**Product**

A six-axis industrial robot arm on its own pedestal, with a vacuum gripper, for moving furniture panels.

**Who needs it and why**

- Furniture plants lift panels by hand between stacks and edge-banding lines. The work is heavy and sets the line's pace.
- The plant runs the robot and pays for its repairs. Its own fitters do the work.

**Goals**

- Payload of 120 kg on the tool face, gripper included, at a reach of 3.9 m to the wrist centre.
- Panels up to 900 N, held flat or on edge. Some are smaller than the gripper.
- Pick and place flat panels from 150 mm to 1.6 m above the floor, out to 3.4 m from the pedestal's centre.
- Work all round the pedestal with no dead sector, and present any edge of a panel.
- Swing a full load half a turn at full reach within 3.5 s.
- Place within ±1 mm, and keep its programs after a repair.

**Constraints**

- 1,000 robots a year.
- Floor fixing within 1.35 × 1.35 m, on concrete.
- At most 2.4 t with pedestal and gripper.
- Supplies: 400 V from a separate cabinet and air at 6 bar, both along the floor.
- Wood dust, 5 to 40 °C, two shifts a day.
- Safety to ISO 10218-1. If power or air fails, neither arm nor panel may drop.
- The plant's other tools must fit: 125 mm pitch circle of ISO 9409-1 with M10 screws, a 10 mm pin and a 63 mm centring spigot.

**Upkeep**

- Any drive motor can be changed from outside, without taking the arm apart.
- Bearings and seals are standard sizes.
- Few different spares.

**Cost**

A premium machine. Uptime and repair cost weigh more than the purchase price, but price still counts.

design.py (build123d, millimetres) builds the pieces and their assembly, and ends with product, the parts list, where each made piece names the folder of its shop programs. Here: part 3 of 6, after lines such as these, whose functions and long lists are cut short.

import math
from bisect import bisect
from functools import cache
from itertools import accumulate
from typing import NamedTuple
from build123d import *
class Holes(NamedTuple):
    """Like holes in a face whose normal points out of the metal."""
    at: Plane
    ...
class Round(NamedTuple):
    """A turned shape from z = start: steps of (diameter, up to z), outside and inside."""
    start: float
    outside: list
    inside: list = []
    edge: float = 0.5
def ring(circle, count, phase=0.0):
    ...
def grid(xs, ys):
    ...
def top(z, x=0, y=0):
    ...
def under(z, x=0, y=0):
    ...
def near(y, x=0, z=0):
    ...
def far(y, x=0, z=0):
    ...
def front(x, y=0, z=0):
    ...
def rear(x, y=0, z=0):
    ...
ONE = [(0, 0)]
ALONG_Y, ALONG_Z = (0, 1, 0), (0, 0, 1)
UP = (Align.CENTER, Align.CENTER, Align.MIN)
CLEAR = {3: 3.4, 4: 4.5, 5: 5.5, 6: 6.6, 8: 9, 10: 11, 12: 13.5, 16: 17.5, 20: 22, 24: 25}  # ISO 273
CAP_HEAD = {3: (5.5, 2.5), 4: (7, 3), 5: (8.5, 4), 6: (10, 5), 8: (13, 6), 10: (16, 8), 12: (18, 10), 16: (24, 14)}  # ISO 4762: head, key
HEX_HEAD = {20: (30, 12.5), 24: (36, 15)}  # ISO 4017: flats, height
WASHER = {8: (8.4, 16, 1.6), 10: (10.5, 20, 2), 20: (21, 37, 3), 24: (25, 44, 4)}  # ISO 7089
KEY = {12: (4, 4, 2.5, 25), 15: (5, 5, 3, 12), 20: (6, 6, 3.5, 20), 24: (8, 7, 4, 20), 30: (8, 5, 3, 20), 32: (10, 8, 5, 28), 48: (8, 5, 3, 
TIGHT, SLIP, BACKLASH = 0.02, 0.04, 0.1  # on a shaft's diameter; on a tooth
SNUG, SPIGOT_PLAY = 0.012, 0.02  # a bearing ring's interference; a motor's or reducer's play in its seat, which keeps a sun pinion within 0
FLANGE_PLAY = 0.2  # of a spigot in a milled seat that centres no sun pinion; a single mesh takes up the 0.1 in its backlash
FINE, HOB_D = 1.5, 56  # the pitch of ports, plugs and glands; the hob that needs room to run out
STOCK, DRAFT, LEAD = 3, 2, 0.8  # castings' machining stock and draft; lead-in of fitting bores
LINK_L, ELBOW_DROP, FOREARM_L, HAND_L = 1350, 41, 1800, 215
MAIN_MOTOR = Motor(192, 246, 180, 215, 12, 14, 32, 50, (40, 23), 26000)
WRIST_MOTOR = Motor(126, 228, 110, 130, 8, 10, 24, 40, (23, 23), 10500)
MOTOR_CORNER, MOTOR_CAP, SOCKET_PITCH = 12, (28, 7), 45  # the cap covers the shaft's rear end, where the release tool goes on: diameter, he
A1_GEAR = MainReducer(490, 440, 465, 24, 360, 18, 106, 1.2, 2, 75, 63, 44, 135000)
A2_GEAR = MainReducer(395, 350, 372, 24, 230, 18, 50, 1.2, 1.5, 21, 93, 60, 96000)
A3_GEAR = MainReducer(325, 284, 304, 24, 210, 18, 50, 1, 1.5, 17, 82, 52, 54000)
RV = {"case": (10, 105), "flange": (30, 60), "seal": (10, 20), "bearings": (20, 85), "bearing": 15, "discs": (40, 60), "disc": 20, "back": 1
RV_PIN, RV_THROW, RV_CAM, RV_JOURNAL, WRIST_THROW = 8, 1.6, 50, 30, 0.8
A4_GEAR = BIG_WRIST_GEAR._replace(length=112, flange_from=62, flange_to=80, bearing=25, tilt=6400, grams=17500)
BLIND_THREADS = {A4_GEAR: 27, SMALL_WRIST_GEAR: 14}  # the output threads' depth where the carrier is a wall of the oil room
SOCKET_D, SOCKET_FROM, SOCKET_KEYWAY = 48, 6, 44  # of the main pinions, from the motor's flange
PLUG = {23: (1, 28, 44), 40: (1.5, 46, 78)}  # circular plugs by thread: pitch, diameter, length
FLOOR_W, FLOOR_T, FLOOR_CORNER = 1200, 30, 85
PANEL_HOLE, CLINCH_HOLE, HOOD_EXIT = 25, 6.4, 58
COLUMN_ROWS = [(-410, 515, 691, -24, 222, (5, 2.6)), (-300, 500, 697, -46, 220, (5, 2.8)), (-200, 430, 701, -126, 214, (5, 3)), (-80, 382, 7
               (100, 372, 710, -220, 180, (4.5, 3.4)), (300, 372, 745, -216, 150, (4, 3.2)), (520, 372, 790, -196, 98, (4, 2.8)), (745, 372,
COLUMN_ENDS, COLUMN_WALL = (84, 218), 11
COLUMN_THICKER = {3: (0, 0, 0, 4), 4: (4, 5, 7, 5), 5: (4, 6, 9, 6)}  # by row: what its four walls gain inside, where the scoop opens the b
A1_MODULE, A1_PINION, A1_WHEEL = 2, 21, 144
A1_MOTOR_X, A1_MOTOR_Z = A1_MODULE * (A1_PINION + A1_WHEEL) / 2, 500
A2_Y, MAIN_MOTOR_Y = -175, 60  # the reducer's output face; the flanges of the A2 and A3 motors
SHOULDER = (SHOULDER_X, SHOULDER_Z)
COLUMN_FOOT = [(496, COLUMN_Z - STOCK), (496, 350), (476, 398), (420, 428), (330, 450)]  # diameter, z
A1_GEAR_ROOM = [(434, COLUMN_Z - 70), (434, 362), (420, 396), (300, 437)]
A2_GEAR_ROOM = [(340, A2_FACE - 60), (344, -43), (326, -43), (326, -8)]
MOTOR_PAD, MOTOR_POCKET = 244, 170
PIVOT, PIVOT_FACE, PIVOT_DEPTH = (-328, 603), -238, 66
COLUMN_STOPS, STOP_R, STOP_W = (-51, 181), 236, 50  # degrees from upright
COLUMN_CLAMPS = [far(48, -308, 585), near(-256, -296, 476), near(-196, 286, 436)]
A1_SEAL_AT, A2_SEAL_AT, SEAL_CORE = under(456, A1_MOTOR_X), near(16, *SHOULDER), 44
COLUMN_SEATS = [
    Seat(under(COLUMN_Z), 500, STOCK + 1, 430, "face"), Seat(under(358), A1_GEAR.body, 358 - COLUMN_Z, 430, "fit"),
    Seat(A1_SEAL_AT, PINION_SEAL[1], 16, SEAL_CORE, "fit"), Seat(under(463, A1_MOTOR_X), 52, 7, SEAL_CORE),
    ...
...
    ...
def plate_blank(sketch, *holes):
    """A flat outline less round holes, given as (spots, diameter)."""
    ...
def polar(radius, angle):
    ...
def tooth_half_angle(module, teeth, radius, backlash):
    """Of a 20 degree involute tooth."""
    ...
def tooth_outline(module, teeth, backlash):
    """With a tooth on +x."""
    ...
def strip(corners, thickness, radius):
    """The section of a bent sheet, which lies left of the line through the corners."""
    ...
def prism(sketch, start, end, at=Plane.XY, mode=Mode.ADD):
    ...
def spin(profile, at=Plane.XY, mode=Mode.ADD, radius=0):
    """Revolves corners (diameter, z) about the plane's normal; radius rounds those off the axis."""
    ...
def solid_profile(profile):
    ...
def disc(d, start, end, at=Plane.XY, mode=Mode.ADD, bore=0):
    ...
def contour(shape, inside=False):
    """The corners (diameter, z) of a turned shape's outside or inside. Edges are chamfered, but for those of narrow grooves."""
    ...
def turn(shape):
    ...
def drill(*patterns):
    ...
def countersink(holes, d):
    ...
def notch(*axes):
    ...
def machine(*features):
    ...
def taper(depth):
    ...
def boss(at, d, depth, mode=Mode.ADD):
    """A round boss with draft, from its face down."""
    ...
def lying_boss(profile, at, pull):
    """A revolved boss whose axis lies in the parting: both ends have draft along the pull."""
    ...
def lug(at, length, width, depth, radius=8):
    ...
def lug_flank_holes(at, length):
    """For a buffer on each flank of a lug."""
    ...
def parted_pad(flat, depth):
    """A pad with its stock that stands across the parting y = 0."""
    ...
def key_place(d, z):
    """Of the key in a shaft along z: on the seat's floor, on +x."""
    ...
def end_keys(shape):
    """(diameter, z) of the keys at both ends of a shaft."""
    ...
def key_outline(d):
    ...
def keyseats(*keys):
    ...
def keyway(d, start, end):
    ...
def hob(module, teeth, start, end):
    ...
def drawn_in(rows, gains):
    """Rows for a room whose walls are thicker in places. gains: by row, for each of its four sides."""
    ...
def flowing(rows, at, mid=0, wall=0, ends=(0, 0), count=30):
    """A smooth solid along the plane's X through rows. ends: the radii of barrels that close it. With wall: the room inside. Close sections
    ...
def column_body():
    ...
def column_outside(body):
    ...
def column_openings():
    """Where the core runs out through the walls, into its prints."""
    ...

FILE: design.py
@cache
def column_gear_rooms():
    with BuildPart() as rooms:
        spin(solid_profile(A1_GEAR_ROOM))
        disc(80, 380, 440, top(0, A1_MOTOR_X))
        disc(110, 400, A1_MOTOR_Z + 10)
        spin(solid_profile(A2_GEAR_ROOM), far(0, *SHOULDER))
        for at in (A1_SEAL_AT, A2_SEAL_AT):
            disc(SEAL_CORE, -10, 30, at)
    return rooms.part


@cache
def column_hollow():
    with BuildPart() as core:
        add(flowing(drawn_in(COLUMN_ROWS, COLUMN_THICKER), Plane.XZ, wall=COLUMN_WALL, ends=COLUMN_ENDS, count=140))
        spin(solid_profile([(d - 4, z) for d, z in COLUMN_FOOT]), Plane.XY.rotated((0, 0, 100)), Mode.SUBTRACT)
        spin([(0, 400), (MOTOR_PAD, 400), (MOTOR_PAD, A1_MOTOR_Z + STOCK), (MOTOR_POCKET, A1_MOTOR_Z + STOCK), (MOTOR_POCKET, 461), (0, 461)], top(0, A1_MOTOR_X), Mode.SUBTRACT)
        disc(144, 440, A1_MOTOR_Z + STOCK, mode=Mode.SUBTRACT)
        spin([(0, -110), (460, -110), (460, -8), (340, 6), (MOTOR_PAD, 8), (MOTOR_PAD, MAIN_MOTOR_Y + STOCK), (MOTOR_POCKET, MAIN_MOTOR_Y + STOCK), (MOTOR_POCKET, 21), (0, 21)], far(0, *SHOULDER), Mode.SUBTRACT)
        disc(84, -PIVOT_DEPTH - 10, 0, near(PIVOT_FACE, *PIVOT), Mode.SUBTRACT)
        disc(30, -30, 0, COLUMN_CLAMPS[0], Mode.SUBTRACT)
        add(column_openings())
        add(column_gear_rooms())
    return core.part


def make_rotating_column():
    with BuildPart() as column:
        add(column_outside(column_body()))
        add(column_hollow(), mode=Mode.SUBTRACT)
        machine(*COLUMN_SEATS, *COLUMN_FLATS)
        drill(A1_CASE_HOLES, A2_CASE_HOLES, A1_MOTOR_HOLES, A2_MOTOR_HOLES, RDC_HOLES, TAIL_HOLES, *COLUMN_CLAMP_HOLES, *COLUMN_OIL_HOLES, A1_FILLER_HOLE)
        notch("A1", "A2")
    return column.part


def make_cable_tube():
    with BuildPart() as tube:
        turn(CABLE_TUBE)
        drill(TUBE_HOLES)
    return tube.part


def make_centre_spacer():
    with BuildPart() as spacer:
        turn(CENTRE_SPACER)
    return spacer.part


def make_centre_wheel():
    with BuildPart() as wheel:
        turn(CENTRE_WHEEL)
        machine(WHEEL_DISH)
        hob(A1_GEAR.module, A1_GEAR.sun, *SUN_TEETH)
        hob(A1_MODULE, A1_WHEEL, *WHEEL_TEETH)
    return wheel.part


def main_pinion_blank(axis):
    module, teeth, start, end = MAIN_PINIONS[axis]
    neck = math.floor(module * (teeth - 2.5) - 0.5)
    step = (SOCKET_D - neck) / 2
    shank = [(SOCKET_D, start - math.ceil(math.sqrt(step * (HOB_D - step)))), (neck, start)]
    return Round(SOCKET_FROM, [*shank, (module * (teeth + 2), end)], [(MAIN_MOTOR.shaft, MAIN_MOTOR.shaft_length), (CLEAR[8], end)])


def main_pinion(axis):
    with BuildPart() as pinion:
        turn(main_pinion_blank(axis))
        keyway(MAIN_MOTOR.shaft, SOCKET_FROM, SOCKET_KEYWAY)
        hob(*MAIN_PINIONS[axis])
    return pinion.part


def make_a1_pinion():
    return main_pinion("A1")


def make_a2_pinion():
    return main_pinion("A2")


def make_a3_pinion():
    return main_pinion("A3")


def resolver_box_outside():
    with BuildPart() as box:
        lug(under(0), RDC_W - 2 * taper(RDC_H), RDC_L - 2 * taper(RDC_H), RDC_H + 2)
    return box.part


def resolver_box_room():
    inset = 2 * (RDC_WALL + taper(RDC_H - RDC_FLOOR))
    with BuildPart() as room:
        loft([top(RDC_FLOOR) * oblong(RDC_W - inset, RDC_L - inset, 6), top(RDC_H + 2) * oblong(RDC_W - 2 * RDC_WALL, RDC_L - 2 * RDC_WALL, 8)])
        for x, y in RDC_POSTS:
            loft([top(z, x - math.copysign(shift, x), y - math.copysign(shift, y)) * oblong(13, 13, 5) for z, shift in ((2, taper(RDC_H)), (RDC_H + 2, 0))], mode=Mode.SUBTRACT)
        for x, y in BOARD_HOLES:
            boss(top(BOARD_Z, x, y), 7.5, BOARD_Z - 2, Mode.SUBTRACT)
    return room.part


def make_resolver_box():
    with BuildPart() as box:
        add(resolver_box_outside())
        add(resolver_box_room(), mode=Mode.SUBTRACT)
        machine(RDC_RIM)
        drill(RDC_FLOOR_HOLES, RDC_BOARD_HOLES, RDC_LID_HOLES, RDC_GLAND_HOLE)
    return box.part


def make_resolver_lid():
    with BuildPart() as lid:
        prism(oblong(RDC_W, RDC_L, 11), 0, RDC_LID_T)
        drill(Holes(top(RDC_LID_T), RDC_POSTS, CLEAR[4], RDC_LID_T, through=True))
    return lid.part


def make_resolver_board():
    with BuildPart() as board:
        prism(oblong(BOARD_W, BOARD_L), 0, BOARD_T)
        drill(Holes(top(BOARD_T), BOARD_HOLES, 3.2, BOARD_T, through=True))
    return board.part


# ---------------------------------------------------------------- link arm

LINK_PLANE = Plane((0, 0, 0), (0, 0, 1), (0, 1, 0))


def creased(rows, wall=0, **words):
    """The link's body, or with a wall its room, cut off by the flat outer face."""
    crown = [(y + wall, z) for z, _, _, y, *_ in LINK_ROWS]
    crown = [(crown[0][0] + 8, crown[0][1] - 50), *crown, (crown[-1][0], crown[-1][1] + 50)]
    with BuildSketch() as side:
        with BuildLine():
            Spline(*crown)
            Polyline(crown[-1], (0, crown[-1][1]), (0, crown[0][1]), crown[0])
        make_face()
    add(flowing([(*r[:3], LINK_PARTING + LINK_CROWN * (r[3] - LINK_PARTING), *r[4:]) for r in rows], LINK_PLANE, LINK_PARTING, wall, **words))
    prism(side.sketch, -300, 300, Plane.YZ, Mode.INTERSECT)

@cache
def link_outside():
    with BuildPart() as link:
        creased(LINK_ROWS, ends=(0, LINK_HEAD), count=40)
        boss(far(A2_Y + 4 + STOCK), LINK_DISC, 82)
        boss(far(A3_Y + 4 + STOCK, 0, LINK_L), 284, 45)
        for y, z, d in ((A2_Y, 0, 180), (A3_Y, LINK_L, 160)):
            spin(solid_profile([(d - 40, -16), (d, 8)]), far(y, 0, z), Mode.SUBTRACT)
        loft([near(y) * egg(EAR, -inset) for y, inset in ((EAR_TO, 15), (EAR_TO + 14, 3), (LINK_PARTING - 1, 0), (EAR_FROM, 2.5))], ruled=True)
        for at in LINK_BOSSES:
            boss(at, 30, 25)
        for at in LINK_CLAMPS:
            boss(at, 44, 60)
        lug(LINK_BUFFER_LUG, STOP_W, 48, 90)
        for at in LINK_STOPS:
            lug(at, STOP_W, 44, 62)
        for at, width, length in ((LINK_GAUGE_LUGS[0], 32, 72), (LINK_GAUGE_LUGS[1], 32, 56), (LINK_SIDE_LUG, 64, 64)):
            lug(Plane(Location(at) * Pos(0, (length - width) / 2)), width, length, at.origin.Y - LINK_PARTING, width / 2 - 1)
    return link.part


@cache
def link_openings():
    """Where the core runs out: the arch that the balancer's rod sweeps, the slot for its eye, and the recess in the head."""
    with BuildPart() as slot:
        prism(outline(EYE_SLOT, 20), -EYE_T / 2 - 3, EYE_T / 2 + 3, near(BALANCER_Y))
        fillet(slot.edges().filter_by(Axis.Y, reverse=True), EYE_SLOT_FILLET)
    with BuildPart() as openings:
        prism(outline(LINK_ARCH, 24), -LINK_DISC_Y, 420, near(0))
        prism(oblong(420, 180, 20, 0, -135), -LINK_DISC_Y, 420, near(0))
        prism(outline(LINK_SLOPE, 24), 60, 226, Plane.YZ)
        prism(outline([(-330, -90), (-330, 10), (-190, 10), (-190, -90)]), 180, -LINK_DISC_Y, near(0))
        disc(EAR_D + 1, 170, 430, near(0, *ROD_PIN), Mode.SUBTRACT)
        add(slot.part)
        loft([near(LINK_RECESS_Y) * egg(LINK_RECESS), near(LINK_RECESS_Y - 110) * egg(LINK_RECESS, 8)])
    return openings.part


@cache
def link_hollow():
    rows = [(LINK_ROWS[0][0] - 2 * LINK_WALL, *LINK_ROWS[0][1:]), *LINK_ROWS[1:-3], (LINK_ROOM_END + LINK_WALL, *LINK_ROWS[-3][1:])]
    with BuildPart() as core:
        creased(drawn_in(rows, LINK_THICKER), LINK_WALL)
        disc(LINK_DISC - 20, 190, -LINK_DISC_Y, near(0), Mode.SUBTRACT)
        disc(EAR_D + 8, 180, 360, near(0, *ROD_PIN), Mode.SUBTRACT)
        add(link_openings())
    return core.part


def make_link_arm():
    with BuildPart() as link:
        add(link_outside())
        add(link_hollow(), mode=Mode.SUBTRACT)
        machine(*LINK_SEATS, *LINK_GAUGE_SEATS)
        drill(A2_OUTPUT_HOLES, A3_OUTPUT_HOLES, ROD_PIN_HOLE, *LINK_BOSS_HOLES, *LINK_CLAMP_HOLES, LINK_EARTH_HOLE, HARNESS_HOLE, *LINK_GAUGE_HOLES, *lug_flank_holes(LINK_BUFFER_LUG, STOP_W))
    return link.part


# ---------------------------------------------------------------- counterbalancer

def eye_outline():
    with BuildSketch() as eye:
        Circle(EYE_D / 2)
        add(oblong(EYE_L, EYE_SHANK, 4, EYE_L / 2))
        fillet(eye.vertices().filter_by(lambda v: 0 < v.X < EYE_D / 2), 14)
    return eye.sketch


def make_balancer_eye():
    with BuildPart() as eye:
        prism(eye_outline(), -EYE_T / 2, EYE_T / 2)
        machine(EYE_SEAT)
        drill(EYE_HOLE, EYE_LOCK)
    return eye.part


def make_cylinder_cap():
    with BuildPart() as cap:
        turn(CYLINDER_CAP)
        drill(CAP_VENT, CAP_LOCK)
    return cap.part


def make_cylinder_barrel():
    with BuildPart() as tube:
        turn(BARREL)
    return tube.part


def make_cylinder_head():
    with BuildPart() as head:
        turn(CYLINDER_HEAD)
        machine(*HEAD_FLATS)
        drill(*HEAD_PORTS, HEAD_LOCK)
    return head.part


def make_manifold():
    with BuildPart() as manifold:
        turn(MANIFOLD)
        machine(*MANIFOLD_FLATS)
        drill(MANIFOLD_WAY, ACCUMULATOR_PORT, GAUGE_PORT)
    return manifold.part


def make_piston_rod():
    with BuildPart() as rod:
        turn(PISTON_ROD)
    return rod.part


def make_piston():
    with BuildPart() as piston:
        spin(solid_profile(contour(PISTON)))
        spin(solid_profile(contour(PISTON, True)[:-2]), mode=Mode.SUBTRACT)
        drill(PISTON_HOLE)
    return piston.part


def make_pivot_stud():
    with BuildPart() as stud:
        turn(PIVOT_STUD)
        drill(STUD_HOLES)
    return stud.part


def make_pivot_retainer():
    with BuildPart() as retainer:
        disc(RETAINER_D, 0, RETAINER_T)
        drill(Holes(top(RETAINER_T), STUD_HOLES.spots, CLEAR[8], RETAINER_T, through=True))
    return retainer.part


def make_rod_pin():
    with BuildPart() as pin:
        turn(ROD_PIN_SHAPE)
    return pin.part


# ---------------------------------------------------------------- arm

@cache
def arm_outside():
    with BuildPart() as arm:
        add(flowing(ARM_ROWS, Plane.XZ, count=24))
        prism(drawn_ends(ARM_REAR - END_STOCK, ARM_FRONT + END_STOCK, ARM_D), -ARM_D, ARM_D, mode=Mode.INTERSECT)
        spin(solid_profile([*ARM_DRUM, (330, 60), (300, 112)]), far(0))
        lug(ARM_BUFFER_LUG, ARM_BUFFER_W, 48, 192)
        lug(ARM_EAR, 38, 94, 136, 18)
        for flat in ARM_FLATS:
            parted_pad(flat, 50)
    return arm.part


def arm_mouth():
    """The opening in the front flange, for the A6 motor with its sockets and the two shafts."""
    with BuildSketch() as mouth:
        Circle(ARM_MOUTH / 2)
        SlotCenterToCenter(2 * SHAFT_OFFSET, STEADY_BEARING[1] + 3)
        add(oblong(74, 100, 16, 0, 50))
    return mouth.sketch


@cache
def arm_openings():
    with BuildPart() as openings:
        prism(arm_mouth(), -ARM_FLANGE_T - 10, 80, ARM_FRONT_HOLES.at)
        for z in SHAFT_Z:
            disc(96, -30, 70, rear(ARM_REAR, 0, z))
        spin(solid_profile([(MOTOR_POCKET, 20), (MOTOR_POCKET, MAIN_MOTOR_Y + STOCK), (ARM_MOTOR_POCKET, MAIN_MOTOR_Y + STOCK), (ARM_MOTOR_POCKET + 6, 110), (ARM_MOTOR_POCKET, 170)]), far(0))
        spin(solid_profile(A3_GEAR_ROOM), far(0))
    return openings.part


@cache
def arm_hollow():
    with BuildPart() as core:
        add(flowing(ARM_ROWS, Plane.XZ, wall=ARM_WALL, count=24))
        prism(oblong(500, 500), ARM_REAR + 18, ARM_FRONT - ARM_FLANGE_T, front(0), Mode.INTERSECT)
        spin(solid_profile([(326, -120), (326, -66), (290, -55), (110, -55), (84, -30)]), far(0), Mode.SUBTRACT)
        spin(solid_profile([(250, MAIN_MOTOR_Y - 22), (ARM_MOTOR_POCKET + 20, MAIN_MOTOR_Y - 6), (ARM_MOTOR_POCKET + 26, 120)]), far(0), Mode.SUBTRACT)
        for x, y in STEADY_HOLES.spots:
            prism(egg([(x, y, 30), (2 * x, y, 46)]), -STEADY_T, 0, STEADY_HOLES.at, Mode.SUBTRACT)
        add(arm_openings())
    return core.part


def make_arm_housing():
    with BuildPart() as arm:
        add(arm_outside())
        add(arm_hollow(), mode=Mode.SUBTRACT)
        machine(*ARM_ENDS, *ARM_FLATS, *ARM_SEATS)
        drill(A3_CASE_HOLES, A3_MOTOR_HOLES, *REAR_MOTOR_HOLES, ARM_FRONT_HOLES, ARM_DOWEL_HOLES, REAR_PAD_HOLES, FRONT_PAD_HOLES, JUNCTION_HOLES, ARM_CLAMP_HOLE,
              *ARM_OIL_HOLES, ARM_EAR_HOLE, STEADY_HOLES, *lug_flank_holes(ARM_BUFFER_LUG, ARM_BUFFER_W))
        countersink(STEADY_HOLES, STEADY_MOUTH)
        notch("A3")
    return arm.part


def keyed_shaft(shape, keyed=None):
    with BuildPart() as shaft:
        turn(shape)
        keyseats(*end_keys(keyed or shape))
    return shaft.part


def make_a4_connecting_shaft():
    return keyed_shaft(CONNECTING_SHAFTS[0])


def make_a5_connecting_shaft():
    return keyed_shaft(CONNECTING_SHAFTS[1])


# ---------------------------------------------------------------- wrist

def make_drive_housing():
    with BuildPart() as housing:
        turn(DRIVE_HOUSING)
        machine(*DRIVE_SEATS)
        drill(*DRIVE_HOLES, TIE_HOLES, SPACER_THREADS)
    return housing.part


def make_gear_housing():
    with BuildPart() as housing:
        turn(GEAR_HOUSING)
        machine(*GEAR_SEATS, A4_BRACKET_FLAT)
        drill(GEAR_BOLT_HOLES, GEAR_DOWEL_HOLES, TIE_THREADS, A4_CASE_HOLES, *GEAR_OIL_HOLES, *A4_BRACKET_HOLES)
    return housing.part


def make_wrist_pinion():
    with BuildPart() as pinion:
        turn(WRIST_PINION_SHAPE)
        hob(*SPLINE, *SPLINE_TEETH)
        hob(WRIST_MODULE, WRIST_PINION, *PINION_TEETH)
    return pinion.part


def make_a4_wheel():
    with BuildPart() as wheel:
        turn(A4_WHEEL_SHAPE)
        keyseats((48, A4_WHEEL_KEY))
        hob(WRIST_MODULE, A4_WHEEL, *A4_TEETH)
    return wheel.part


def make_a5_wheel():
    with BuildPart() as wheel:
        turn(A5_WHEEL_SHAPE)
        keyway(30, A5_WHEEL_SHAPE.start, A5_TEETH[1])
        hob(WRIST_MODULE, A4_WHEEL, *A5_TEETH)
    return wheel.part


def make_a5_tube():
    return keyed_shaft(A5_TUBE, A5_TUBE_KEYED)


def make_motor_spacer():
    with BuildPart() as spacer:
        turn(MOTOR_SPACER)
        prism(oblong(WRIST_MOTOR.square, WRIST_MOTOR.square, MOTOR_CORNER), -SPACER_T, SPACER_T, mode=Mode.INTERSECT)
        drill(SPACER_HOLES, A6_MOTOR_HOLES)
    return spacer.part


def make_a6_shaft():
    return keyed_shaft(A6_SHAFT)


def make_a5_input_shaft():
    return keyed_shaft(A5_INPUT_SHAFT)


def make_a6_input_shaft():
    return keyed_shaft(A6_INPUT_SHAFT)


def make_cross_shaft():
    return keyed_shaft(CROSS_SHAFT, CROSS_SHAFT_KEYED)


def make_wrist_extension():
    with BuildPart() as tube:
        turn(EXTENSION)
        spin([(EXTENSION_D + 4, 32), *EXTENSION_WAIST, (EXTENSION_D + 4, EXTENSION_L - 32)], mode=Mode.SUBTRACT)
        spin(solid_profile(EXTENSION_ROOM), mode=Mode.SUBTRACT)
        machine(EXTENSION_FLOOR)
        drill(A4_OUTPUT_HOLES, EXTENSION_HOLES)
        notch("A4")
    return tube.part


@cache
def neck_outside():
    with BuildPart() as neck:
        add(flowing(NECK_ROWS, Plane.XY, count=12))
        lying_boss([(EXTENSION_D, NECK_X - 5 - STOCK), (EXTENSION_D, NECK_X + NECK_FLANGE_T + 2)], front(0), ALONG_Z)
        lying_boss(NECK_HEAD, far(0), ALONG_Z)
    return neck.part


@cache
def neck_hollow():
    with BuildPart() as core:
        disc(NECK_CORE, NECK_X - 60, 0, front(0))
        disc(NECK_CORE + 2, -44, NECK_FAR + 60, far(0))
    return core.part


def make_wrist_neck():
    with BuildPart() as neck:
        add(neck_outside())
        add(neck_hollow(), mode=Mode.SUBTRACT)
        machine(*NECK_SEATS, *NECK_GEAR_ROOMS, NECK_SCREW_SEAT)
        drill(NECK_FLANGE_HOLES, NECK_SLEEVE_HOLES, A5_OUTPUT_HOLES, NECK_QUILL_HOLES, *NECK_OIL_HOLES)
        notch("A5")
    return neck.part


def make_bearing_sleeve():
    with BuildPart() as sleeve:
        turn(BEARING_SLEEVE)
        drill(SLEEVE_HOLES)
    return sleeve.part


def make_quill():
    with BuildPart() as quill:
        turn(QUILL)
        drill(QUILL_HOLES)
    return quill.part


def make_spur_gear():
    with BuildPart() as gear:
        turn(SPUR_GEAR)
        keyway(15, *SPUR_FACE)
        hob(WRIST_MODULE, SPUR_TEETH, *SPUR_FACE)
    return gear.part


def make_idler_gear():
    with BuildPart() as gear:
        turn(IDLER_GEAR)
        hob(WRIST_MODULE, SPUR_TEETH, *SPUR_FACE)
    return gear.part


def make_idler_pin():
    with BuildPart() as pin:
        turn(IDLER_PIN)
    return pin.part


def cheek(circles, y0, y1):
    """Both faces have draft from the parting z = 0."""
    with BuildPart() as slab:
        prism(egg(circles), -y1, -y0, near(0))
        prism(drawn_ends(y0, y1, 120), -150, 180, Plane.YZ, Mode.INTERSECT)
    return slab.part

@cache
def swing_outside():
    with BuildPart() as frame:
        lying_boss([(84, 104), (NOSE_D, 140), (NOSE_D, NOSE_X + STOCK)], front(0), ALONG_Z)
        for holes in A5_BUFFER_HOLES:
            split(bisect_by=holes.at, keep=Keep.BOTTOM)
        add(cheek(ROUND_CHEEK, CHEEK_GAP[1], ROUND_FACE + 5))
        add(cheek(OVAL_CHEEK, OVAL_FACE - 4, CHEEK_GAP[0]))
        prism(outline([(BRIDGE[0][0] - taper(BRIDGE[0][1]), 0), *BRIDGE, *((x, -z) for x, z in BRIDGE[::-1])], 8), -CHEEK_GAP[1] - 8, 8 - CHEEK_GAP[0], near(0))
        lying_boss([(86, CHEEK_GAP[0] - 7), (86, NECK_NEAR + 10)], far(0, CROSS_X), ALONG_Z)  # shuts in the second quill
        add(cheek([(-A5_GAUGE_R, 0, 10), (-104, 0, 16)], A5_GAUGE_HOLE.at.origin.Y - A5_GAUGE_HOLE.depth, A5_GAUGE_HOLE.at.origin.Y))
        add(cheek([(x, 0, 11) for x in (134, 156)], 70, A6_BRACKET_FLAT.at.origin.Y + STOCK))
    return frame.part


@cache
def swing_hollow():
    with BuildPart() as core:
        spin(solid_profile([(CHEEK_LIP - 2 * STOCK, OVAL_FACE - 44), (CHEEK_LIP - 2 * STOCK, 0), (140, CHEEK_GAP[1] - 0.5), (172, CHEEK_GAP[1] - 0.5), (172, ROUND_FACE + 44)]), far(0))
        prism(egg(GEAR_POCKET, -STOCK), STOCK, 68, near(POCKET_FLOOR))
        disc(38, 4, 110, near(0, CROSS_X))
        spin(solid_profile([(42, CROSS_X - 6), (42, NOSE_X - 16), (122, NOSE_X - 16), (122, NOSE_X + 48)]), front(0))
    return core.part


def make_swing_frame():
    with BuildPart() as frame:
        add(swing_outside())
        add(swing_hollow(), mode=Mode.SUBTRACT)
        machine(SWING_FLAT)
        prism(egg(GEAR_POCKET), 0, POCKET_FLOOR - OVAL_FACE, near(POCKET_FLOOR), Mode.SUBTRACT)
        machine(*SWING_SEATS, A6_BRACKET_FLAT)
        drill(*A5_CASE_HOLES, A6_CASE_HOLES, SWING_QUILL_HOLES, IDLER_HOLE, OVAL_HOLES, A5_GAUGE_HOLE, *A6_BRACKET_HOLES, *NOSE_OIL_WELLS, *NOSE_OIL_HOLES, *NOSE_OIL_WAYS, *A5_BUFFER_HOLES)
    return frame.part


def oval_cover_room():
    with BuildPart() as room:
        loft([top(-2) * egg(OVAL_CHEEK, -22), top(OVAL_CROWN - 6) * egg(OVAL_CHEEK, -34)])
    return room.part


def oval_cover_outside():
    with BuildPart() as cover:
        loft([top(-2) * egg(OVAL_CHEEK), top(OVAL_RIM) * egg(OVAL_CHEEK, -1)])
        loft([top(OVAL_RIM) * egg(OVAL_CHEEK, -19), top(OVAL_CROWN) * egg(OVAL_CHEEK, -30)])
        fillet(cover.edges().group_by(Axis.Z)[-1], 14)
    return cover.part


def make_oval_cover():
    with BuildPart() as cover:
        add(oval_cover_outside())
        add(oval_cover_room(), mode=Mode.SUBTRACT)
        machine(OVAL_COVER_FACE)
        drill(OVAL_COVER_HOLES)
    return cover.part


def make_round_cover():
    with BuildPart() as cover:
        spin(ROUND_COVER)
        machine(ROUND_COVER_SEAT)
        drill(ROUND_COVER_HOLES)
    return cover.part


def make_tool_flange():
    with BuildPart() as flange:
        turn(TOOL_FLANGE)
        drill(TOOL_THREADS, TOOL_PIN_HOLE, A6_OUTPUT_HOLES)
        notch("A6")
    return flange.part


def gauge_bracket_blank(axis):
    return egg([(*GAUGE_DOWEL_HOLES[axis].spots[0], GAUGE_FEET[axis][2] / 2), (0, 0, 8)])


def gauge_bracket(axis):
    slot = GAUGE_SLOTS[axis]
    with BuildPart() as bracket:
        prism(gauge_bracket_blank(axis), 0, GAUGE_BRACKET_T)
        drill(GAUGE_THREAD, GAUGE_SCREW_HOLES[axis], GAUGE_PIN_HOLES[axis])
        with BuildSketch(slot.at):
            SlotOverall(slot.length, slot.width)
        extrude(amount=-slot.depth, mode=Mode.SUBTRACT)
    return bracket.part


def make_long_gauge_bracket():
    return gauge_bracket("A4")


def make_gauge_bracket():
    return gauge_bracket("A6")


# ---------------------------------------------------------------- hose pack

def make_clamp_post():
    with BuildPart() as post:
        turn(CLAMP_POST)
        drill(POST_HOLE)
    return post.part


def rail_corners():
    side = [(RAIL_W / 2 - 2, RAIL_W / 2), *RAIL_SLOT, *((-x, y) for x, y in RAIL_SLOT[::-1]), (2 - RAIL_W / 2, RAIL_W / 2)]
    return [(c * x - s * y, s * x + c * y) for c, s in ((1, 0), (0, 1), (-1, 0), (0, -1)) for x, y in side]


def make_hose_rail():
    with BuildPart() as rail:
        prism(outline(rail_corners()), RAIL_FROM, RAIL_TO)
    return rail.part


def rail_bracket(upright, pad_holes, screws):
    face = RAIL_Y - RAIL_W / 2
    with BuildPart() as bracket:
        prism(strip([(BRACKET_TOE, 0), (face, 0), (face, 20)], BRACKET_T, BRACKET_BEND), upright[0][0], upright[1][0], Plane.YZ)
        prism(outline(upright), 0, BRACKET_T, near(face))
        drill(Holes(top(BRACKET_T), pad_holes.spots, CLEAR[8], BRACKET_T, through=True),
              Holes(near(face - BRACKET_T), grid(screws, (RAIL_Z - pad_holes.at.origin.Z,)), CLEAR[8], BRACKET_T, through=True))
    return bracket.part


def make_rear_bracket():
    return rail_bracket(REAR_BRACKET, REAR_PAD_HOLES, REAR_RAIL_SCREWS)


def make_front_bracket():
    x, z, length, width = BRACKET_SLOT
    face = near(RAIL_Y - RAIL_W / 2 - BRACKET_T)
    with BuildPart() as bracket:
        add(rail_bracket(FRONT_BRACKET, FRONT_PAD_HOLES, FRONT_RAIL_SCREWS))
        prism(oblong(length, width, 5, x, z), -BRACKET_T, 0, face, Mode.SUBTRACT)
        drill(Holes(face, BRACKET_PERFORATION, CLEAR[8], BRACKET_T, through=True))
    return bracket.part


# ---------------------------------------------------------------- gripper

def make_gripper_adapter():
    with BuildPart() as adapter:
        turn(ADAPTER)
        drill(ADAPTER_HOLES, ADAPTER_PIN_HOLE, ADAPTER_RIM_HOLES, REGULATOR_HOLE, LINE_CLAMP_HOLE)
    return adapter.part


def head_plate_blank():
    return plate_blank(oblong(HEAD_W, HEAD_L, 4), (ONE, 140))


def make_head_plate():
    with BuildPart() as plate:
        prism(head_plate_blank(), 0, PLATE_T)
        drill(HEAD_PLATE_HOLES, WALL_SCREW_HOLES, FITTING_HOLE)
    return plate.part


def make_gripper_wall():
    with BuildPart() as wall:
        prism(plate_blank(oblong(HEAD_W, WALL_H, 0, 0, WALL_H / 2), ([(-50, 32)], 16)), 0, PLATE_T)
        prism(oblong(28, 48, 8, 22, 62), 0, PLATE_T, mode=Mode.SUBTRACT)
        drill(*WALL_EDGE_HOLES)
    return wall.part


def deck_blank():
    return plate_blank(oblong(DECK_W, DECK_L), ([DECK_WAY[:2]], DECK_WAY[2]))


def make_deck_plate():
    with BuildPart() as deck:
        prism(deck_blank(), 0, PLATE_T)
        for x, y, width, length in DECK_POCKETS:
            prism(oblong(width, length, POCKET_R, x, y), 0, POCKET_DEPTH, mode=Mode.SUBTRACT)
        drill(WALL_SCREW_HOLES, VALVE_HOLES, *EDGE_HOLES)
    return deck.part


def make_suction_plate():
    with BuildPart() as plate:
        prism(oblong(DECK_W, DECK_L), 0, PLATE_T)
        for x, y, width, length in SUCTION_POCKETS:
            prism(oblong(width, length, POCKET_R, x, y), PLATE_T - POCKET_DEPTH, PLATE_T, mode=Mode.SUBTRACT)
        drill(CUP_HOLES, SENSOR_HOLE, EJECTOR_HOLES, GUARD_HOLES, *EDGE_HOLES)
    return plate.part


def make_guard_strip():
    with BuildPart() as guard:
        prism(outline([(-DECK_L / 2, 0), (DECK_L / 2, 0), (DECK_L / 2 - GUARD_H, -GUARD_H), (GUARD_H - DECK_L / 2, -GUARD_H)]), -GUARD_W / 2, GUARD_W / 2, Plane.YZ)
        drill(GUARD_THREADS)
    return guard.part


def end_plate_blank():
    return plate_blank(oblong(DECK_W + 2 * COVER_T, GRIPPER_H, 2, 0, -GRIPPER_H / 2), ([(-40, -46)], 24))


def make_end_plate():
    with BuildPart() as plate:
        prism(end_plate_blank(), 0, END_T)
        drill(END_SCREW_HOLES, FENCE_HOLES)
    return plate.part


def make_fence_plate():
    with BuildPart() as plate:
        prism(plate_blank(oblong(FENCE_W, FENCE_H, 4, 0, -FENCE_DROP - FENCE_H / 2), (FENCE_HOLES.spots, CLEAR[6])), 0, END_T)
    return plate.part


def make_side_cover():
    with BuildPart() as cover:
        prism(plate_blank(oblong(DECK_L - 1, GRIPPER_H, 2, 0, -GRIPPER_H / 2), (grid(COVER_SCREWS, PLATE_LEVELS), CLEAR[5])), 0, COVER_T)
    return cover.part


# ---------------------------------------------------------------- standard parts

def shank(d, length):
    return [(0, -length), (d - 1.2, -length), (d, 0.6 - length), (d, 0)]


@cache
def make_cap_screw(d, length):
    head, key = CAP_HEAD[d]
    with BuildPart() as screw:
        spin([*shank(d, length), (head, 0), (head, 0.9 * d), (0.88 * head, d), (0, d)])
        prism(hexagon(key), 0.45 * d, d, mode=Mode.SUBTRACT)
    return screw.part


@cache
def make_button_screw(length):
    with BuildPart() as screw:  # M5
        spin([*shank(5, length), (9.5, 0), (9.5, 0.4), (8.6, 1.1), (3.8, 2.75), (0, 2.75)])
        prism(hexagon(3), 1.1, 3, mode=Mode.SUBTRACT)
    return screw.part


@cache
def make_set_screw(d, length):
    with BuildPart() as screw:
        spin([*shank(d, length), (0, 0)])
        prism(hexagon(d / 2), -d / 2, 0, mode=Mode.SUBTRACT)
    return screw.part


@cache
def make_hex_bolt(d, length):
    with BuildPart() as bolt:
        spin([*shank(d, length), (0, 0)])
        prism(hexagon(HEX_HEAD[d][0]), 0, HEX_HEAD[d][1])
    return bolt.part


@cache
def make_anchor():
    with BuildPart() as anchor:  # only what stands above the floor
        disc(20, 0, FLOOR_T + 30)
        disc(WASHER[20][1], FLOOR_T, FLOOR_T + 3)
        prism(hexagon(HEX_HEAD[20][0]), FLOOR_T + 3, FLOOR_T + 21)
    return anchor.part


@cache
def make_ring(bore, d, width):
    with BuildPart() as part:
        disc(d, 0, width, bore=bore)
    return part.part


@cache
def make_split_ring(bore, d, width):
    """A circlip or a guide ring."""
    with BuildPart() as clip:
        disc(d, 0, width, bore=bore)
        prism(oblong(d / 2, bore / 8, x=d / 2), 0, width, mode=Mode.SUBTRACT)
    return clip.part


@cache
def make_clinch_nut():
    with BuildPart() as nut:  # M5
        spin([(5, -0.9), (CLINCH_HOLE, -0.9), (CLINCH_HOLE, 0), (8.7, 0), (8.7, 2), (5, 2)])
    return nut.part


@cache
def make_dowel(d, length):
    with BuildPart() as pin:
        turn(Round(0, [(d, length)], [], d / 10))
    return pin.part


@cache
def make_diamond_pin(d, length, shank_length, play):
    with BuildPart() as pin:  # its head is relieved along x, and keeps two lands a quarter of d wide
        add(make_dowel(d + TIGHT, length))
        disc(1.5 * d, shank_length, length, mode=Mode.SUBTRACT, bore=d - play)
        prism(oblong(1.5 * d, 1.5 * d) - outline([(0.4 * d, 0), (0, 0.7 * d), (-0.4 * d, 0), (0, -0.7 * d)]), shank_length, length, mode=Mode.SUBTRACT)
    return pin.part


@cache
def make_key(d):
    with BuildPart() as key:
        prism(key_outline(d), 0, KEY[d][1])
    return key.part


@cache
def make_o_ring(bore, cord):
    with BuildPart() as seal:
        Torus((bore + cord) / 2, cord / 2)
    return seal.part


@cache
def make_shaft_seal(shaft, d, width):
    with BuildPart() as seal:  # its back lies on z = 0; lip and open side look along z, to the oil
        spin([(shaft + 2, 0), (d, 0), (d, width), (d - 3, width), (d - 3, 2), (shaft + 5, 2), (shaft + 4, width - 1), (shaft - 0.4, width - 2)])
    return seal.part


@cache
def make_lip_ring(bore, d, width):
    with BuildPart() as seal:  # its lips look along z
        spin([(bore + 0.4, 0), (d - 0.4, 0), (d + 0.8, width), (d - 2, width), ((bore + d) / 2, width / 2), (bore + 2, width), (bore - 0.8, width)])
    return seal.part


def race(bore, d, width, gap):
    split = bore + 0.36 * (d - bore) + gap
    return [(split, 0), (split, 0.2 * width), (split + 0.3 * (d - bore), 0.4 * width), (split + 0.3 * (d - bore), 0.6 * width), (split, 0.8 * width), (split, width)]


@cache
def make_inner_ring(bore, d, width):
    with BuildPart() as inner:
        spin([(bore, 0), *race(bore, d, width, 0), (bore, width)])
    return inner.part


@cache
def make_outer_ring(bore, d, width):
    with BuildPart() as outer:
        spin([(d, 0), *race(bore, d, width, 0.4), (d, width)])
    return outer.part


@cache
def make_needle_cup():
    bore, d, width = NEEDLE_BEARING
    with BuildPart() as cup:
        disc(d + 3 * TIGHT, 0, width, bore=bore + 1)  # a drawn cup takes its size when it is pressed in
        disc(d - 2, 1, width - 1, mode=Mode.SUBTRACT)
    return cup.part


@cache
def make_needle_cage():
    bore, d, width = NEEDLE_BEARING
    with BuildPart() as cage:
        disc(d - 2.06, 1.1, width - 1.1, bore=bore + 0.08)
    return cage.part


@cache
def make_sleeve_coupling():
    with BuildPart() as sleeve:
        turn(PINION_COUPLING)
        keyway(20, PINION_COUPLING.start, PINION_COUPLING.inside[0][1])
        prism(Face(tooth_outline(*SPLINE, BACKLASH - SLIP)), PINION_COUPLING.inside[1][1], SPLINE_TEETH[1], mode=Mode.SUBTRACT)
        countersink(Holes(top(SPLINE_TEETH[1]), ONE, 16, 0), 22)
    return sleeve.part


def claws(count, width, phase, start, end):
    """Sectors of a jaw coupling, each so many degrees wide."""
    for k in range(count):
        revolve(Rot(0, 0, phase + 360 * k / count - width / 2) * Location(Plane.XZ) * outline([(17, start), (JAW_D / 2 - 0.5, start), (JAW_D / 2 - 0.5, end), (17, end)]), Axis.Z, width)


@cache
def make_jaw_hub(bore, phase, web=0):
    with BuildPart() as hub:  # its jaws stand on z = 0
        turn(Round(-JAW_HUB, [(JAW_D, 0)], [(bore - TIGHT, -web), *([(bore - 6, 0)] if web else [])]))
        keyway(bore, -JAW_HUB, 0)
        drill(Holes(top(0), ring(42, 2, phase + 45), 5, 12, "tap"))  # for a puller
        claws(4, 25, phase, 0, JAW_GAP - 2)
    return hub.part


@cache
def make_motor_hub():
    with BuildPart() as hub:
        add(make_jaw_hub(WRIST_MOTOR.shaft, 45))
        drill(HUB_LOCK)
    return hub.part


@cache
def make_spider():
    with BuildPart() as spider:
        disc(34, 2, JAW_GAP - 2, bore=27)
        claws(8, 20, 22.5, 0.1, JAW_GAP - 0.1)
    return spider.part


@cache
def make_bevel_gear(module, teeth, face, bore, start, end, hub):
    """A mitre gear with its apex at the origin and a tooth on +x."""
    cone = module * teeth / math.sqrt(2)
    toe = 1 - face / cone

    def heel(radius, angle=0.0):
        """A point of the back cone, unrolled."""
        rise = radius * math.cos(angle) - cone
        return Vector((cone + rise) / math.sqrt(2), radius * math.sin(angle), (cone - rise) / math.sqrt(2))

    def tooth_end(size):
        left, right = [[heel(r, side * tooth_half_angle(module, teeth * math.sqrt(2), r, 2 * BACKLASH)) * size for r in (cone - 1.4 * module, cone, cone + module)] for side in (1, -1)]
        return Face(Wire([Edge.make_three_point_arc(*left), Edge.make_line(left[2], right[2]), Edge.make_three_point_arc(*right[::-1]), Edge.make_line(right[0], left[0])]))

    root = heel(cone - 1.25 * module)
    tooth = Solid.make_loft([tooth_end(toe + 0.01).outer_wire(), tooth_end(0.99).outer_wire()], ruled=True)
    with BuildPart() as gear:
        spin([(bore, start), (2 * root.X * toe - 1, start), (2 * root.X * toe, root.Z * toe), (2 * root.X, root.Z), (2 * root.X - 6, root.Z + 3), (hub, root.Z + 3), (hub, end), (bore, end)])
        with PolarLocations(0, teeth):
            add(tooth)
        keyway(bore, start, end)
    return gear.part


# ---------------------------------------------------------------- servomotors: the flange on z = 0, the shaft along +z

def motor_stack(m):
    """From and to, along z."""
    return {"front": (-24, -8), "stator": (-0.6 * m.length, -34), "back": (-0.6 * m.length - 24, -0.6 * m.length - 8), "brake": (36 - m.length, -0.6 * m.length - 28), "resolver": (10 - m.length, 30 - m.length)}


def motor_sockets(m):
    """Power and resolver: the mouths of the angled sockets, which look across a main motor and to the rear of a wrist motor."""
    offsets = [PLUG[size][1] / 2 + 3 for size in m.plugs]
    if m is MAIN_MOTOR:
        return [Plane((0, m.square / 2 + off, -0.62 * m.length - k * SOCKET_PITCH), (0, 0, 1), (1, 0, 0)) for k, off in enumerate(offsets)]
    return [under(-0.62 * m.length, side * off, m.square / 2 + off) for side, off in zip((-1, 1), offsets)]


@cache
def make_motor_housing(m):
    half, stack = m.square / 2, motor_stack(m)
    corner = m.circle / 2 - CAP_HEAD[m.screw][0] / 2 - 1
    with BuildPart() as housing:
        prism(oblong(m.square, m.square, MOTOR_CORNER), -m.flange, 0)
        prism(octagon(half, corner + 8, 8), 22 - m.length, -m.flange)
        for x, y in ring(m.circle, 4, 45):
            disc(CAP_HEAD[m.screw][0] + 4, 22 - m.length, -m.flange, top(0, x, y), Mode.SUBTRACT)
        for z in (-30, -0.5 * m.length, -0.75 * m.length):
            prism(oblong(2 * m.square, 2 * m.square) - octagon(half - 1, corner + 7, 8), z, z + 1.5, mode=Mode.SUBTRACT)
        loft([top(22 - m.length) * octagon(corner - 5, corner - 3, 8), top(-m.length) * octagon(corner - 11, corner - 9, 8)])
        turn(Round(-m.length - MOTOR_CAP[1], [(MOTOR_CAP[0], 2 - m.length)], [], 1.5))
        for x, y in ring(2 * corner - 40, 4, 45):  # the end cover's sunk screws
            disc(CAP_HEAD[5][0] + 2, 0, 5, top(-m.length, x, y), Mode.SUBTRACT, bore=CAP_HEAD[5][0])
            prism(hexagon(CAP_HEAD[5][1]), 0, 3, top(-m.length, x, y), Mode.SUBTRACT)
        disc(m.spigot - SPIGOT_PLAY, 0, 3.5)
        disc(m.shaft + 1, 6 - m.length, 4, mode=Mode.SUBTRACT)
        for name, d in (("front", 2 * m.shaft), ("stator", 0.78 * m.square), ("back", 2 * m.shaft), ("brake", 0.7 * m.square), ("resolver", 52)):
            disc(d, *stack[name], mode=Mode.SUBTRACT)
        for at, size in zip(motor_sockets(m), m.plugs):
            d = PLUG[size][1]
            prism(oblong(d - 6, d - 6, 3, 0, 10), -40, -18, at)
            disc(d, -42, 0, at)
            disc(size, -12, 0, at, Mode.SUBTRACT)
        drill(Holes(top(0), ring(m.circle, 4, 45), CLEAR[m.screw], m.flange, through=True))
    return housing.part


@cache
def make_motor_stator(m):
    start, end = motor_stack(m)["stator"]
    with BuildPart() as stator:
        turn(Round(start, [(0.72 * m.square, start + 16), (0.78 * m.square, end - 16), (0.72 * m.square, end)], [(0.5 * m.square + 1.2, end)], 1))
    return stator.part


@cache
def make_motor_rotor(m):
    stack = motor_stack(m)
    with BuildPart() as rotor:
        turn(Round(10 - m.length, [(m.shaft, stack["back"][1] + 0.1), (m.shaft + 0.6, stack["stator"][0] + 16), (0.5 * m.square, stack["stator"][1] - 16), (m.shaft + 0.6, stack["front"][0] - 0.1), (m.shaft, m.shaft_length)]))
        disc(0.6 * m.square, stack["brake"][1] - 9, stack["brake"][1] - 5)
        add(key_place(m.shaft, m.shaft_length - KEY[m.shaft][3] / 2 - (8 if m is MAIN_MOTOR else 3)) * make_key(m.shaft))
        drill(Holes(top(m.shaft_length), ONE, 8, 28, "tap"))
    return rotor.part


@cache
def make_motor_brake(m):
    start, end = motor_stack(m)["brake"]
    with BuildPart() as brake:
        disc(0.7 * m.square, start, end, bore=m.shaft + 4)
        disc(0.6 * m.square + 2, end - 9.3, end - 4.7, mode=Mode.SUBTRACT)
    return brake.part


@cache
def make_motor_plug(size):
    _, d, length = PLUG[size]
    with BuildPart() as plug:
        turn(Round(-10, [(size, 0), (d, length / 2), (d - 6, length)], [], 1))
    return plug.part


# ---------------------------------------------------------------- reducers: the output face on z = 0, the body below

def rv(g, name, k=None):
    return -g.stretch * (RV[name] if k is None else RV[name][k])


def crank_spots(g, phase=0):
    return ring(g.module * (g.sun + g.spur), 3, phase)


def main_ratio(g):
    return 1 + g.pins * g.spur / g.sun


def output_threads(g):
    return Holes(top(0), ring(g.output_circle, g.output_screws), 16, 28, "tap")


def main_bearing(g):
    return g.body - 48, g.body - 16, -rv(g, "bearing")


def case_spigot(g):
    return g.body - (SPIGOT_PLAY if g in (A2_GEAR, A3_GEAR, A4_GEAR) else FLANGE_PLAY)


def main_seal(g):
    return g.body - 34 - FLANGE_PLAY, g.body - 16, rv(g, "seal", 0) - rv(g, "seal", 1) - 2


@cache
def make_reducer_case(g):
    with BuildPart() as case:
        disc(case_spigot(g), rv(g, "case", 1), rv(g, "case", 0), bore=g.body - 16)
        disc(g.flange, rv(g, "flange", 1), rv(g, "flange", 0), bore=g.body - 8)
        disc(g.body - 8, rv(g, "bearings", 1), rv(g, "bearings", 0) + rv(g, "bearing"), bore=g.body - 24)
        disc(g.body, rv(g, "flange", 1) - 14, rv(g, "flange", 1) - 10, mode=Mode.SUBTRACT, bore=g.body - 4.8)
        with Locations((0, 0, rv(g, "discs", 1))), PolarLocations(g.body / 2 - 12, g.pins):
            Cylinder(RV_PIN / 2, -2 * rv(g, "disc"))
        with Locations((0, 0, rv(g, "flange", 1))), PolarLocations(g.flange / 2 + 5, g.case_screws, 180 / g.case_screws):
            Cylinder(12, rv(g, "flange", 0) - rv(g, "flange", 1), align=UP, mode=Mode.SUBTRACT)
        drill(Holes(top(rv(g, "flange", 0)), ring(g.case_circle, g.case_screws), CLEAR[12], rv(g, "flange", 0) - rv(g, "flange", 1), through=True))
    return case.part


@cache
def make_reducer_carrier(g):
    inside, back = rv(g, "bearings", 0) + rv(g, "bearing"), rv(g, "bearings", 1)
    with BuildPart() as carrier:
        turn(Round(inside, [(g.body - 48, rv(g, "bearings", 0)), (g.body - 38, rv(g, "bearings", 0) + 1), (g.body - 34 - FLANGE_PLAY, 0)], [(g.hollow, 0)], 0.3))
        turn(Round(rv(g, "back"), [(g.body - 38, back + rv(g, "bearing")), (g.body - 48, back)], [(g.hollow, back)]))
        for x, y in crank_spots(g, 60):
            disc(RV_CAM - 2 * RV_THROW - 2, back, inside, top(0, x, y))
        for x, y in crank_spots(g):
            disc(RV_JOURNAL + 0.1, rv(g, "back"), inside + 16, top(0, x, y), Mode.SUBTRACT)
        drill(output_threads(g), *([TUBE_THREADS, A1_DRAIN_HOLE] if g is A1_GEAR else []))
    return carrier.part


@cache
def make_crankshaft(g):
    with BuildPart() as crank:
        disc(g.module * (g.spur + 2), rv(g, "gear", 1), rv(g, "gear", 0))
        hob(g.module, g.spur, rv(g, "gear", 1), rv(g, "gear", 0))
        disc(RV_JOURNAL, rv(g, "gear", 0), rv(g, "bearings", 0) + rv(g, "bearing") + 15)
        disc(RV_JOURNAL + 8, rv(g, "bearings", 1) + 0.1, rv(g, "bearings", 0) + rv(g, "bearing") - 0.1)
        for k, throw in enumerate((RV_THROW, -RV_THROW)):
            disc(RV_CAM, rv(g, "discs", k) + rv(g, "disc"), rv(g, "discs", k), top(0, throw))
        for z in (rv(g, "discs", 0), rv(g, "discs", 1) + rv(g, "disc") - 2):
            disc(RV_CAM + 8, z, z + 2)
    return crank.part


@cache
def make_cycloid_disc(g):
    points = []
    for k in range(10 * (g.pins - 1)):
        t = 2 * math.pi * k / (10 * (g.pins - 1))
        normal = (polar(g.body / 2 - 12, t) - polar(RV_THROW * g.pins, g.pins * t)).normalized()
        points.append(polar(g.body / 2 - 12, t) - polar(RV_THROW, g.pins * t) - normal * (RV_PIN / 2 + 0.15))
    lobes = [Edge.make_spline([*points, points[0]][k:k + 11]) for k in range(0, len(points), 10)]
    with BuildPart() as wheel:
        prism(plate_blank(Face(Wire(lobes)), (crank_spots(g) + crank_spots(g, 60), RV_CAM + 0.1), (ONE, g.hollow + 8)), rv(g, "disc") + 0.5, -0.5)
    return wheel.part


def wrist_bearing(g):
    return g.body - 30, g.body - 10, g.bearing


def wrist_seal(g):
    return g.body - 24, g.body - 10, 5.5


def wrist_room(g):
    """From and to, between the carrier's two plates, each of which runs in a main bearing."""
    return 2 + g.bearing - g.length, -10 - g.bearing

def wrist_cams(g):
    return [(WRIST_THROW, 0, wrist_room(g)[0]), (-WRIST_THROW, 0, sum(wrist_room(g)) / 2)]


def cam_width(g):
    return (wrist_room(g)[1] - wrist_room(g)[0]) / 2


def wrist_threads(g):
    holes = Holes(top(0), ring(g.output_circle, 8, 22.5), g.output_screw, -wrist_room(g)[1], "tap", True)
    return holes._replace(depth=BLIND_THREADS[g], through=False) if g in BLIND_THREADS else holes


@cache
def make_wrist_case(g):
    start, end = wrist_room(g)
    spigot = case_spigot(g)
    with BuildPart() as case:
        turn(Round(-g.length, [(spigot, -g.flange_to), (g.flange, -g.flange_from), (spigot, -4)], [(g.body - 10, start), (g.body - 14, end), (g.body - 10, -4)]))
        disc(g.body, -g.flange_to - 8, -g.flange_to - 5.2, mode=Mode.SUBTRACT, bore=g.body - 3.2)
        holes = Holes(top(-g.flange_from), ring(g.case_circle, 12, 15), CLEAR[g.case_screw], g.flange_to - g.flange_from, through=True)
        drill(holes, *([holes._replace(spots=WRIST_BOLTS, d=CLEAR[10])] if g is A4_GEAR else []))
    return case.part


@cache
def make_wrist_carrier(g):
    start, end = wrist_room(g)
    with BuildPart() as carrier:
        turn(Round(end, [(g.body - 30, -10), (g.body - 24, 0)], [(g.shaft + 0.1, -4), (g.pilot, 0)]))
        turn(Round(-g.length, [(g.body - 24, start - g.bearing), (g.body - 30, start)], [(g.shaft + 0.1, start)]))
        for x, y in ring(g.output_circle, 8):
            disc(g.output_screw + 6, start, end, top(0, x, y))
        drill(wrist_threads(g))
        if g in PILOT_RINGS:
            disc(PILOT_RINGS[g][0] + 8, PILOT_GROOVE_Z, 0, mode=Mode.SUBTRACT, bore=PILOT_RINGS[g][0])
        else:
            drill(Holes(top(0), ring(g.output_circle, 8), CLEAR[g.output_screw], g.length, through=True))
    return carrier.part


@cache
def make_wrist_disc(g):
    with BuildPart() as wheel:
        prism(plate_blank(Face(Wire.make_circle(g.body / 2 - 7.2 - WRIST_THROW)), (ring(g.output_circle, 8), g.output_screw + 6.2 + 2 * WRIST_THROW), (ONE, g.shaft + 8.1)), 0.5, cam_width(g) - 0.5)
    return wheel.part


@cache
def make_wrist_eccentric(g):
    with BuildPart() as shaft:
        disc(g.shaft, -g.length, -8)
        for x, _, z in wrist_cams(g):
            disc(g.shaft + 8, 0.1, cam_width(g) - 0.1, top(z, x))
        disc(g.bore, -g.length, 0, mode=Mode.SUBTRACT)
        keyway(g.bore, -g.length, 0)
    return shaft.part


# ---------------------------------------------------------------- other bought units

def make_accumulator():
    with BuildPart() as vessel:
        spin(solid_profile([(ACCUMULATOR_D, 36), (ACCUMULATOR_D, ACCUMULATOR_L - 14)]), radius=68)
        spin(solid_profile([(ACCUMULATOR_D - 18, 45), (ACCUMULATOR_D - 18, ACCUMULATOR_L - 23)]), mode=Mode.SUBTRACT, radius=59)
        disc(34, ACCUMULATOR_L - 18, ACCUMULATOR_L)
        prism(hexagon(41), 0, 40)
        disc(ACCUMULATOR_PORT.d, -14, 0)
        disc(10, -14, 50, mode=Mode.SUBTRACT)
    return vessel.part


def make_pressure_gauge():
    with BuildPart() as gauge:
        turn(Round(-12, [(12, 0), (20, 10), (52, 32)], [], 1.5))
        disc(46, 30, 32, mode=Mode.SUBTRACT)
    return gauge.part


def make_filling_valve():
    with BuildPart() as valve:
        disc(12, -12, 0)
        prism(oblong(66, 36, 6, 14), 0, 52)
        disc(14, 40, 130, front(0, 0, 38))
    return valve.part


def make_lock_nut():
    with BuildPart() as nut:
        prism(plate_blank(hexagon(30), (ONE, HEAD_PORTS[0].d)), 0, 9)
    return nut.part


def make_rod_bellows():
    start, end, cuff = CYLINDER_HEAD.outside[1][1] + 2, BELLOWS_TO - 9, CYLINDER_HEAD.outside[1][0]
    folds = [(BELLOWS_D[k % 2], start + (end - start) * k / (2 * BELLOWS_FOLDS - 1)) for k in range(2 * BELLOWS_FOLDS)]
    with BuildPart() as bellows:
        spin([(cuff + 4, BELLOWS_FROM), (cuff + 4, start - 1), *folds, (BELLOWS_D[1], BELLOWS_TO), (ROD_D - 0.4, BELLOWS_TO), (ROD_D - 0.4, end + 1),
              *((d - 3, z) for d, z in folds[::-1]), (cuff - 0.4, start - 1), (cuff - 0.4, BELLOWS_FROM)])
    return bellows.part


@cache
def make_buffer(d, height, stud):
    with BuildPart() as buffer:
        turn(Round(-12, [(stud, 0), (d, height)], [], 1.5))
    return buffer.part


@cache
def make_oil_plug(d):
    with BuildPart() as plug:
        turn(Round(-d, [(d, -d / 4)]))
        prism(hexagon(d / 2), -0.7 * d, 0, mode=Mode.SUBTRACT)
    return plug.part


def make_filler_plug():
    with BuildPart() as plug:
        turn(Round(A1_OIL_LEVEL - 6 - A1_FILLER_HOLE.at.origin.Z, [(4, -12), (16, 2), (18, 22)]))
        prism(hexagon(19), 2, 10)
    return plug.part


@cache
def make_mastering_gauge(reach):
    with BuildPart() as gauge:  # its sprung pin is drawn in; the dial gauge that takes the cap's place pushes it 6 further
        turn(Round(-reach, [(3, 3 - reach), (8, 0.5), (14, 6), (12, 14)], [], 1))
    return gauge.part


@cache
def make_hose_clamp():
    with BuildPart() as clamp:  # the hose runs along y
        disc(HOSE_D + 24, -19, 19, near(0, 0, CLAMP_REACH))
        prism(oblong(HOSE_D + 54, 30, 6, 0, CLAMP_REACH), -17, 17, near(0))
        prism(oblong(40, 34, 6), 0, 16)
        disc(HOSE_D + 2, -19, 19, near(0, 0, CLAMP_REACH), Mode.SUBTRACT)
        disc(HOSE_D + 27, -3, 3, near(0, 0, CLAMP_REACH), bore=HOSE_D + 20)
        for x in (-HOSE_D / 2 - 19, HOSE_D / 2 + 19):
            add(Pos(x, 0, CLAMP_REACH + 15) * make_cap_screw(6, 25))
        disc(10, -14, 0)
    return clamp.part


@cache
def make_slot_nut():
    with BuildPart() as nut:  # z = 0 is the rail's face
        prism(outline([(-9.5, -4.3), (9.5, -4.3), (9.5, -6.8), (5, -11.3), (-5, -11.3), (-9.5, -6.8)]), -11, 11, Plane.YZ)
        drill(SLOT_NUT_THREAD)
    return nut.part


@cache
def make_line_clip(bore, reach):
    with BuildPart() as clip:
        disc(bore + 8, -10, 10, front(0, 0, reach))
        disc(18, 0, reach - bore / 2 - 1)
        spin(solid_profile([(bore + 4, -10), (bore, -5), (bore, 5), (bore + 4, 10)]), front(0, 0, reach), Mode.SUBTRACT)
        disc(8, -11.5, 0)
    return clip.part


def make_spring_reel():
    with BuildPart() as reel:  # its cord leaves along x
        turn(Round(-11.5, [(8, 0), (REEL_D, REEL_T), (30, REEL_T + 4)], [], 1))
        disc(10, 0, REEL_D / 3, front(0, -REEL_D / 2, CORD_Y - RAIL_W / 2))
    return reel.part


def make_stop_ring():
    with BuildPart() as collar:  # the conduit runs along x
        prism(plate_blank(egg([(0, 0, LINE_D / 2 + 7), (0, CORD_Y, 6)]), (ONE, LINE_D), ([(0, CORD_Y)], 3)), 0, STOP_RING_T, front(0))
    return collar.part


def make_conduit_fitting():
    with BuildPart() as fitting:
        turn(Round(-11, [(FITTING_HOLE.d, 0), (LINE_D + 6, FITTING_H)], [(19, 8), (LINE_D, FITTING_H)], 1))
        prism(plate_blank(hexagon(LINE_D + 8), (ONE, LINE_D)), 0, 7)
    return fitting.part
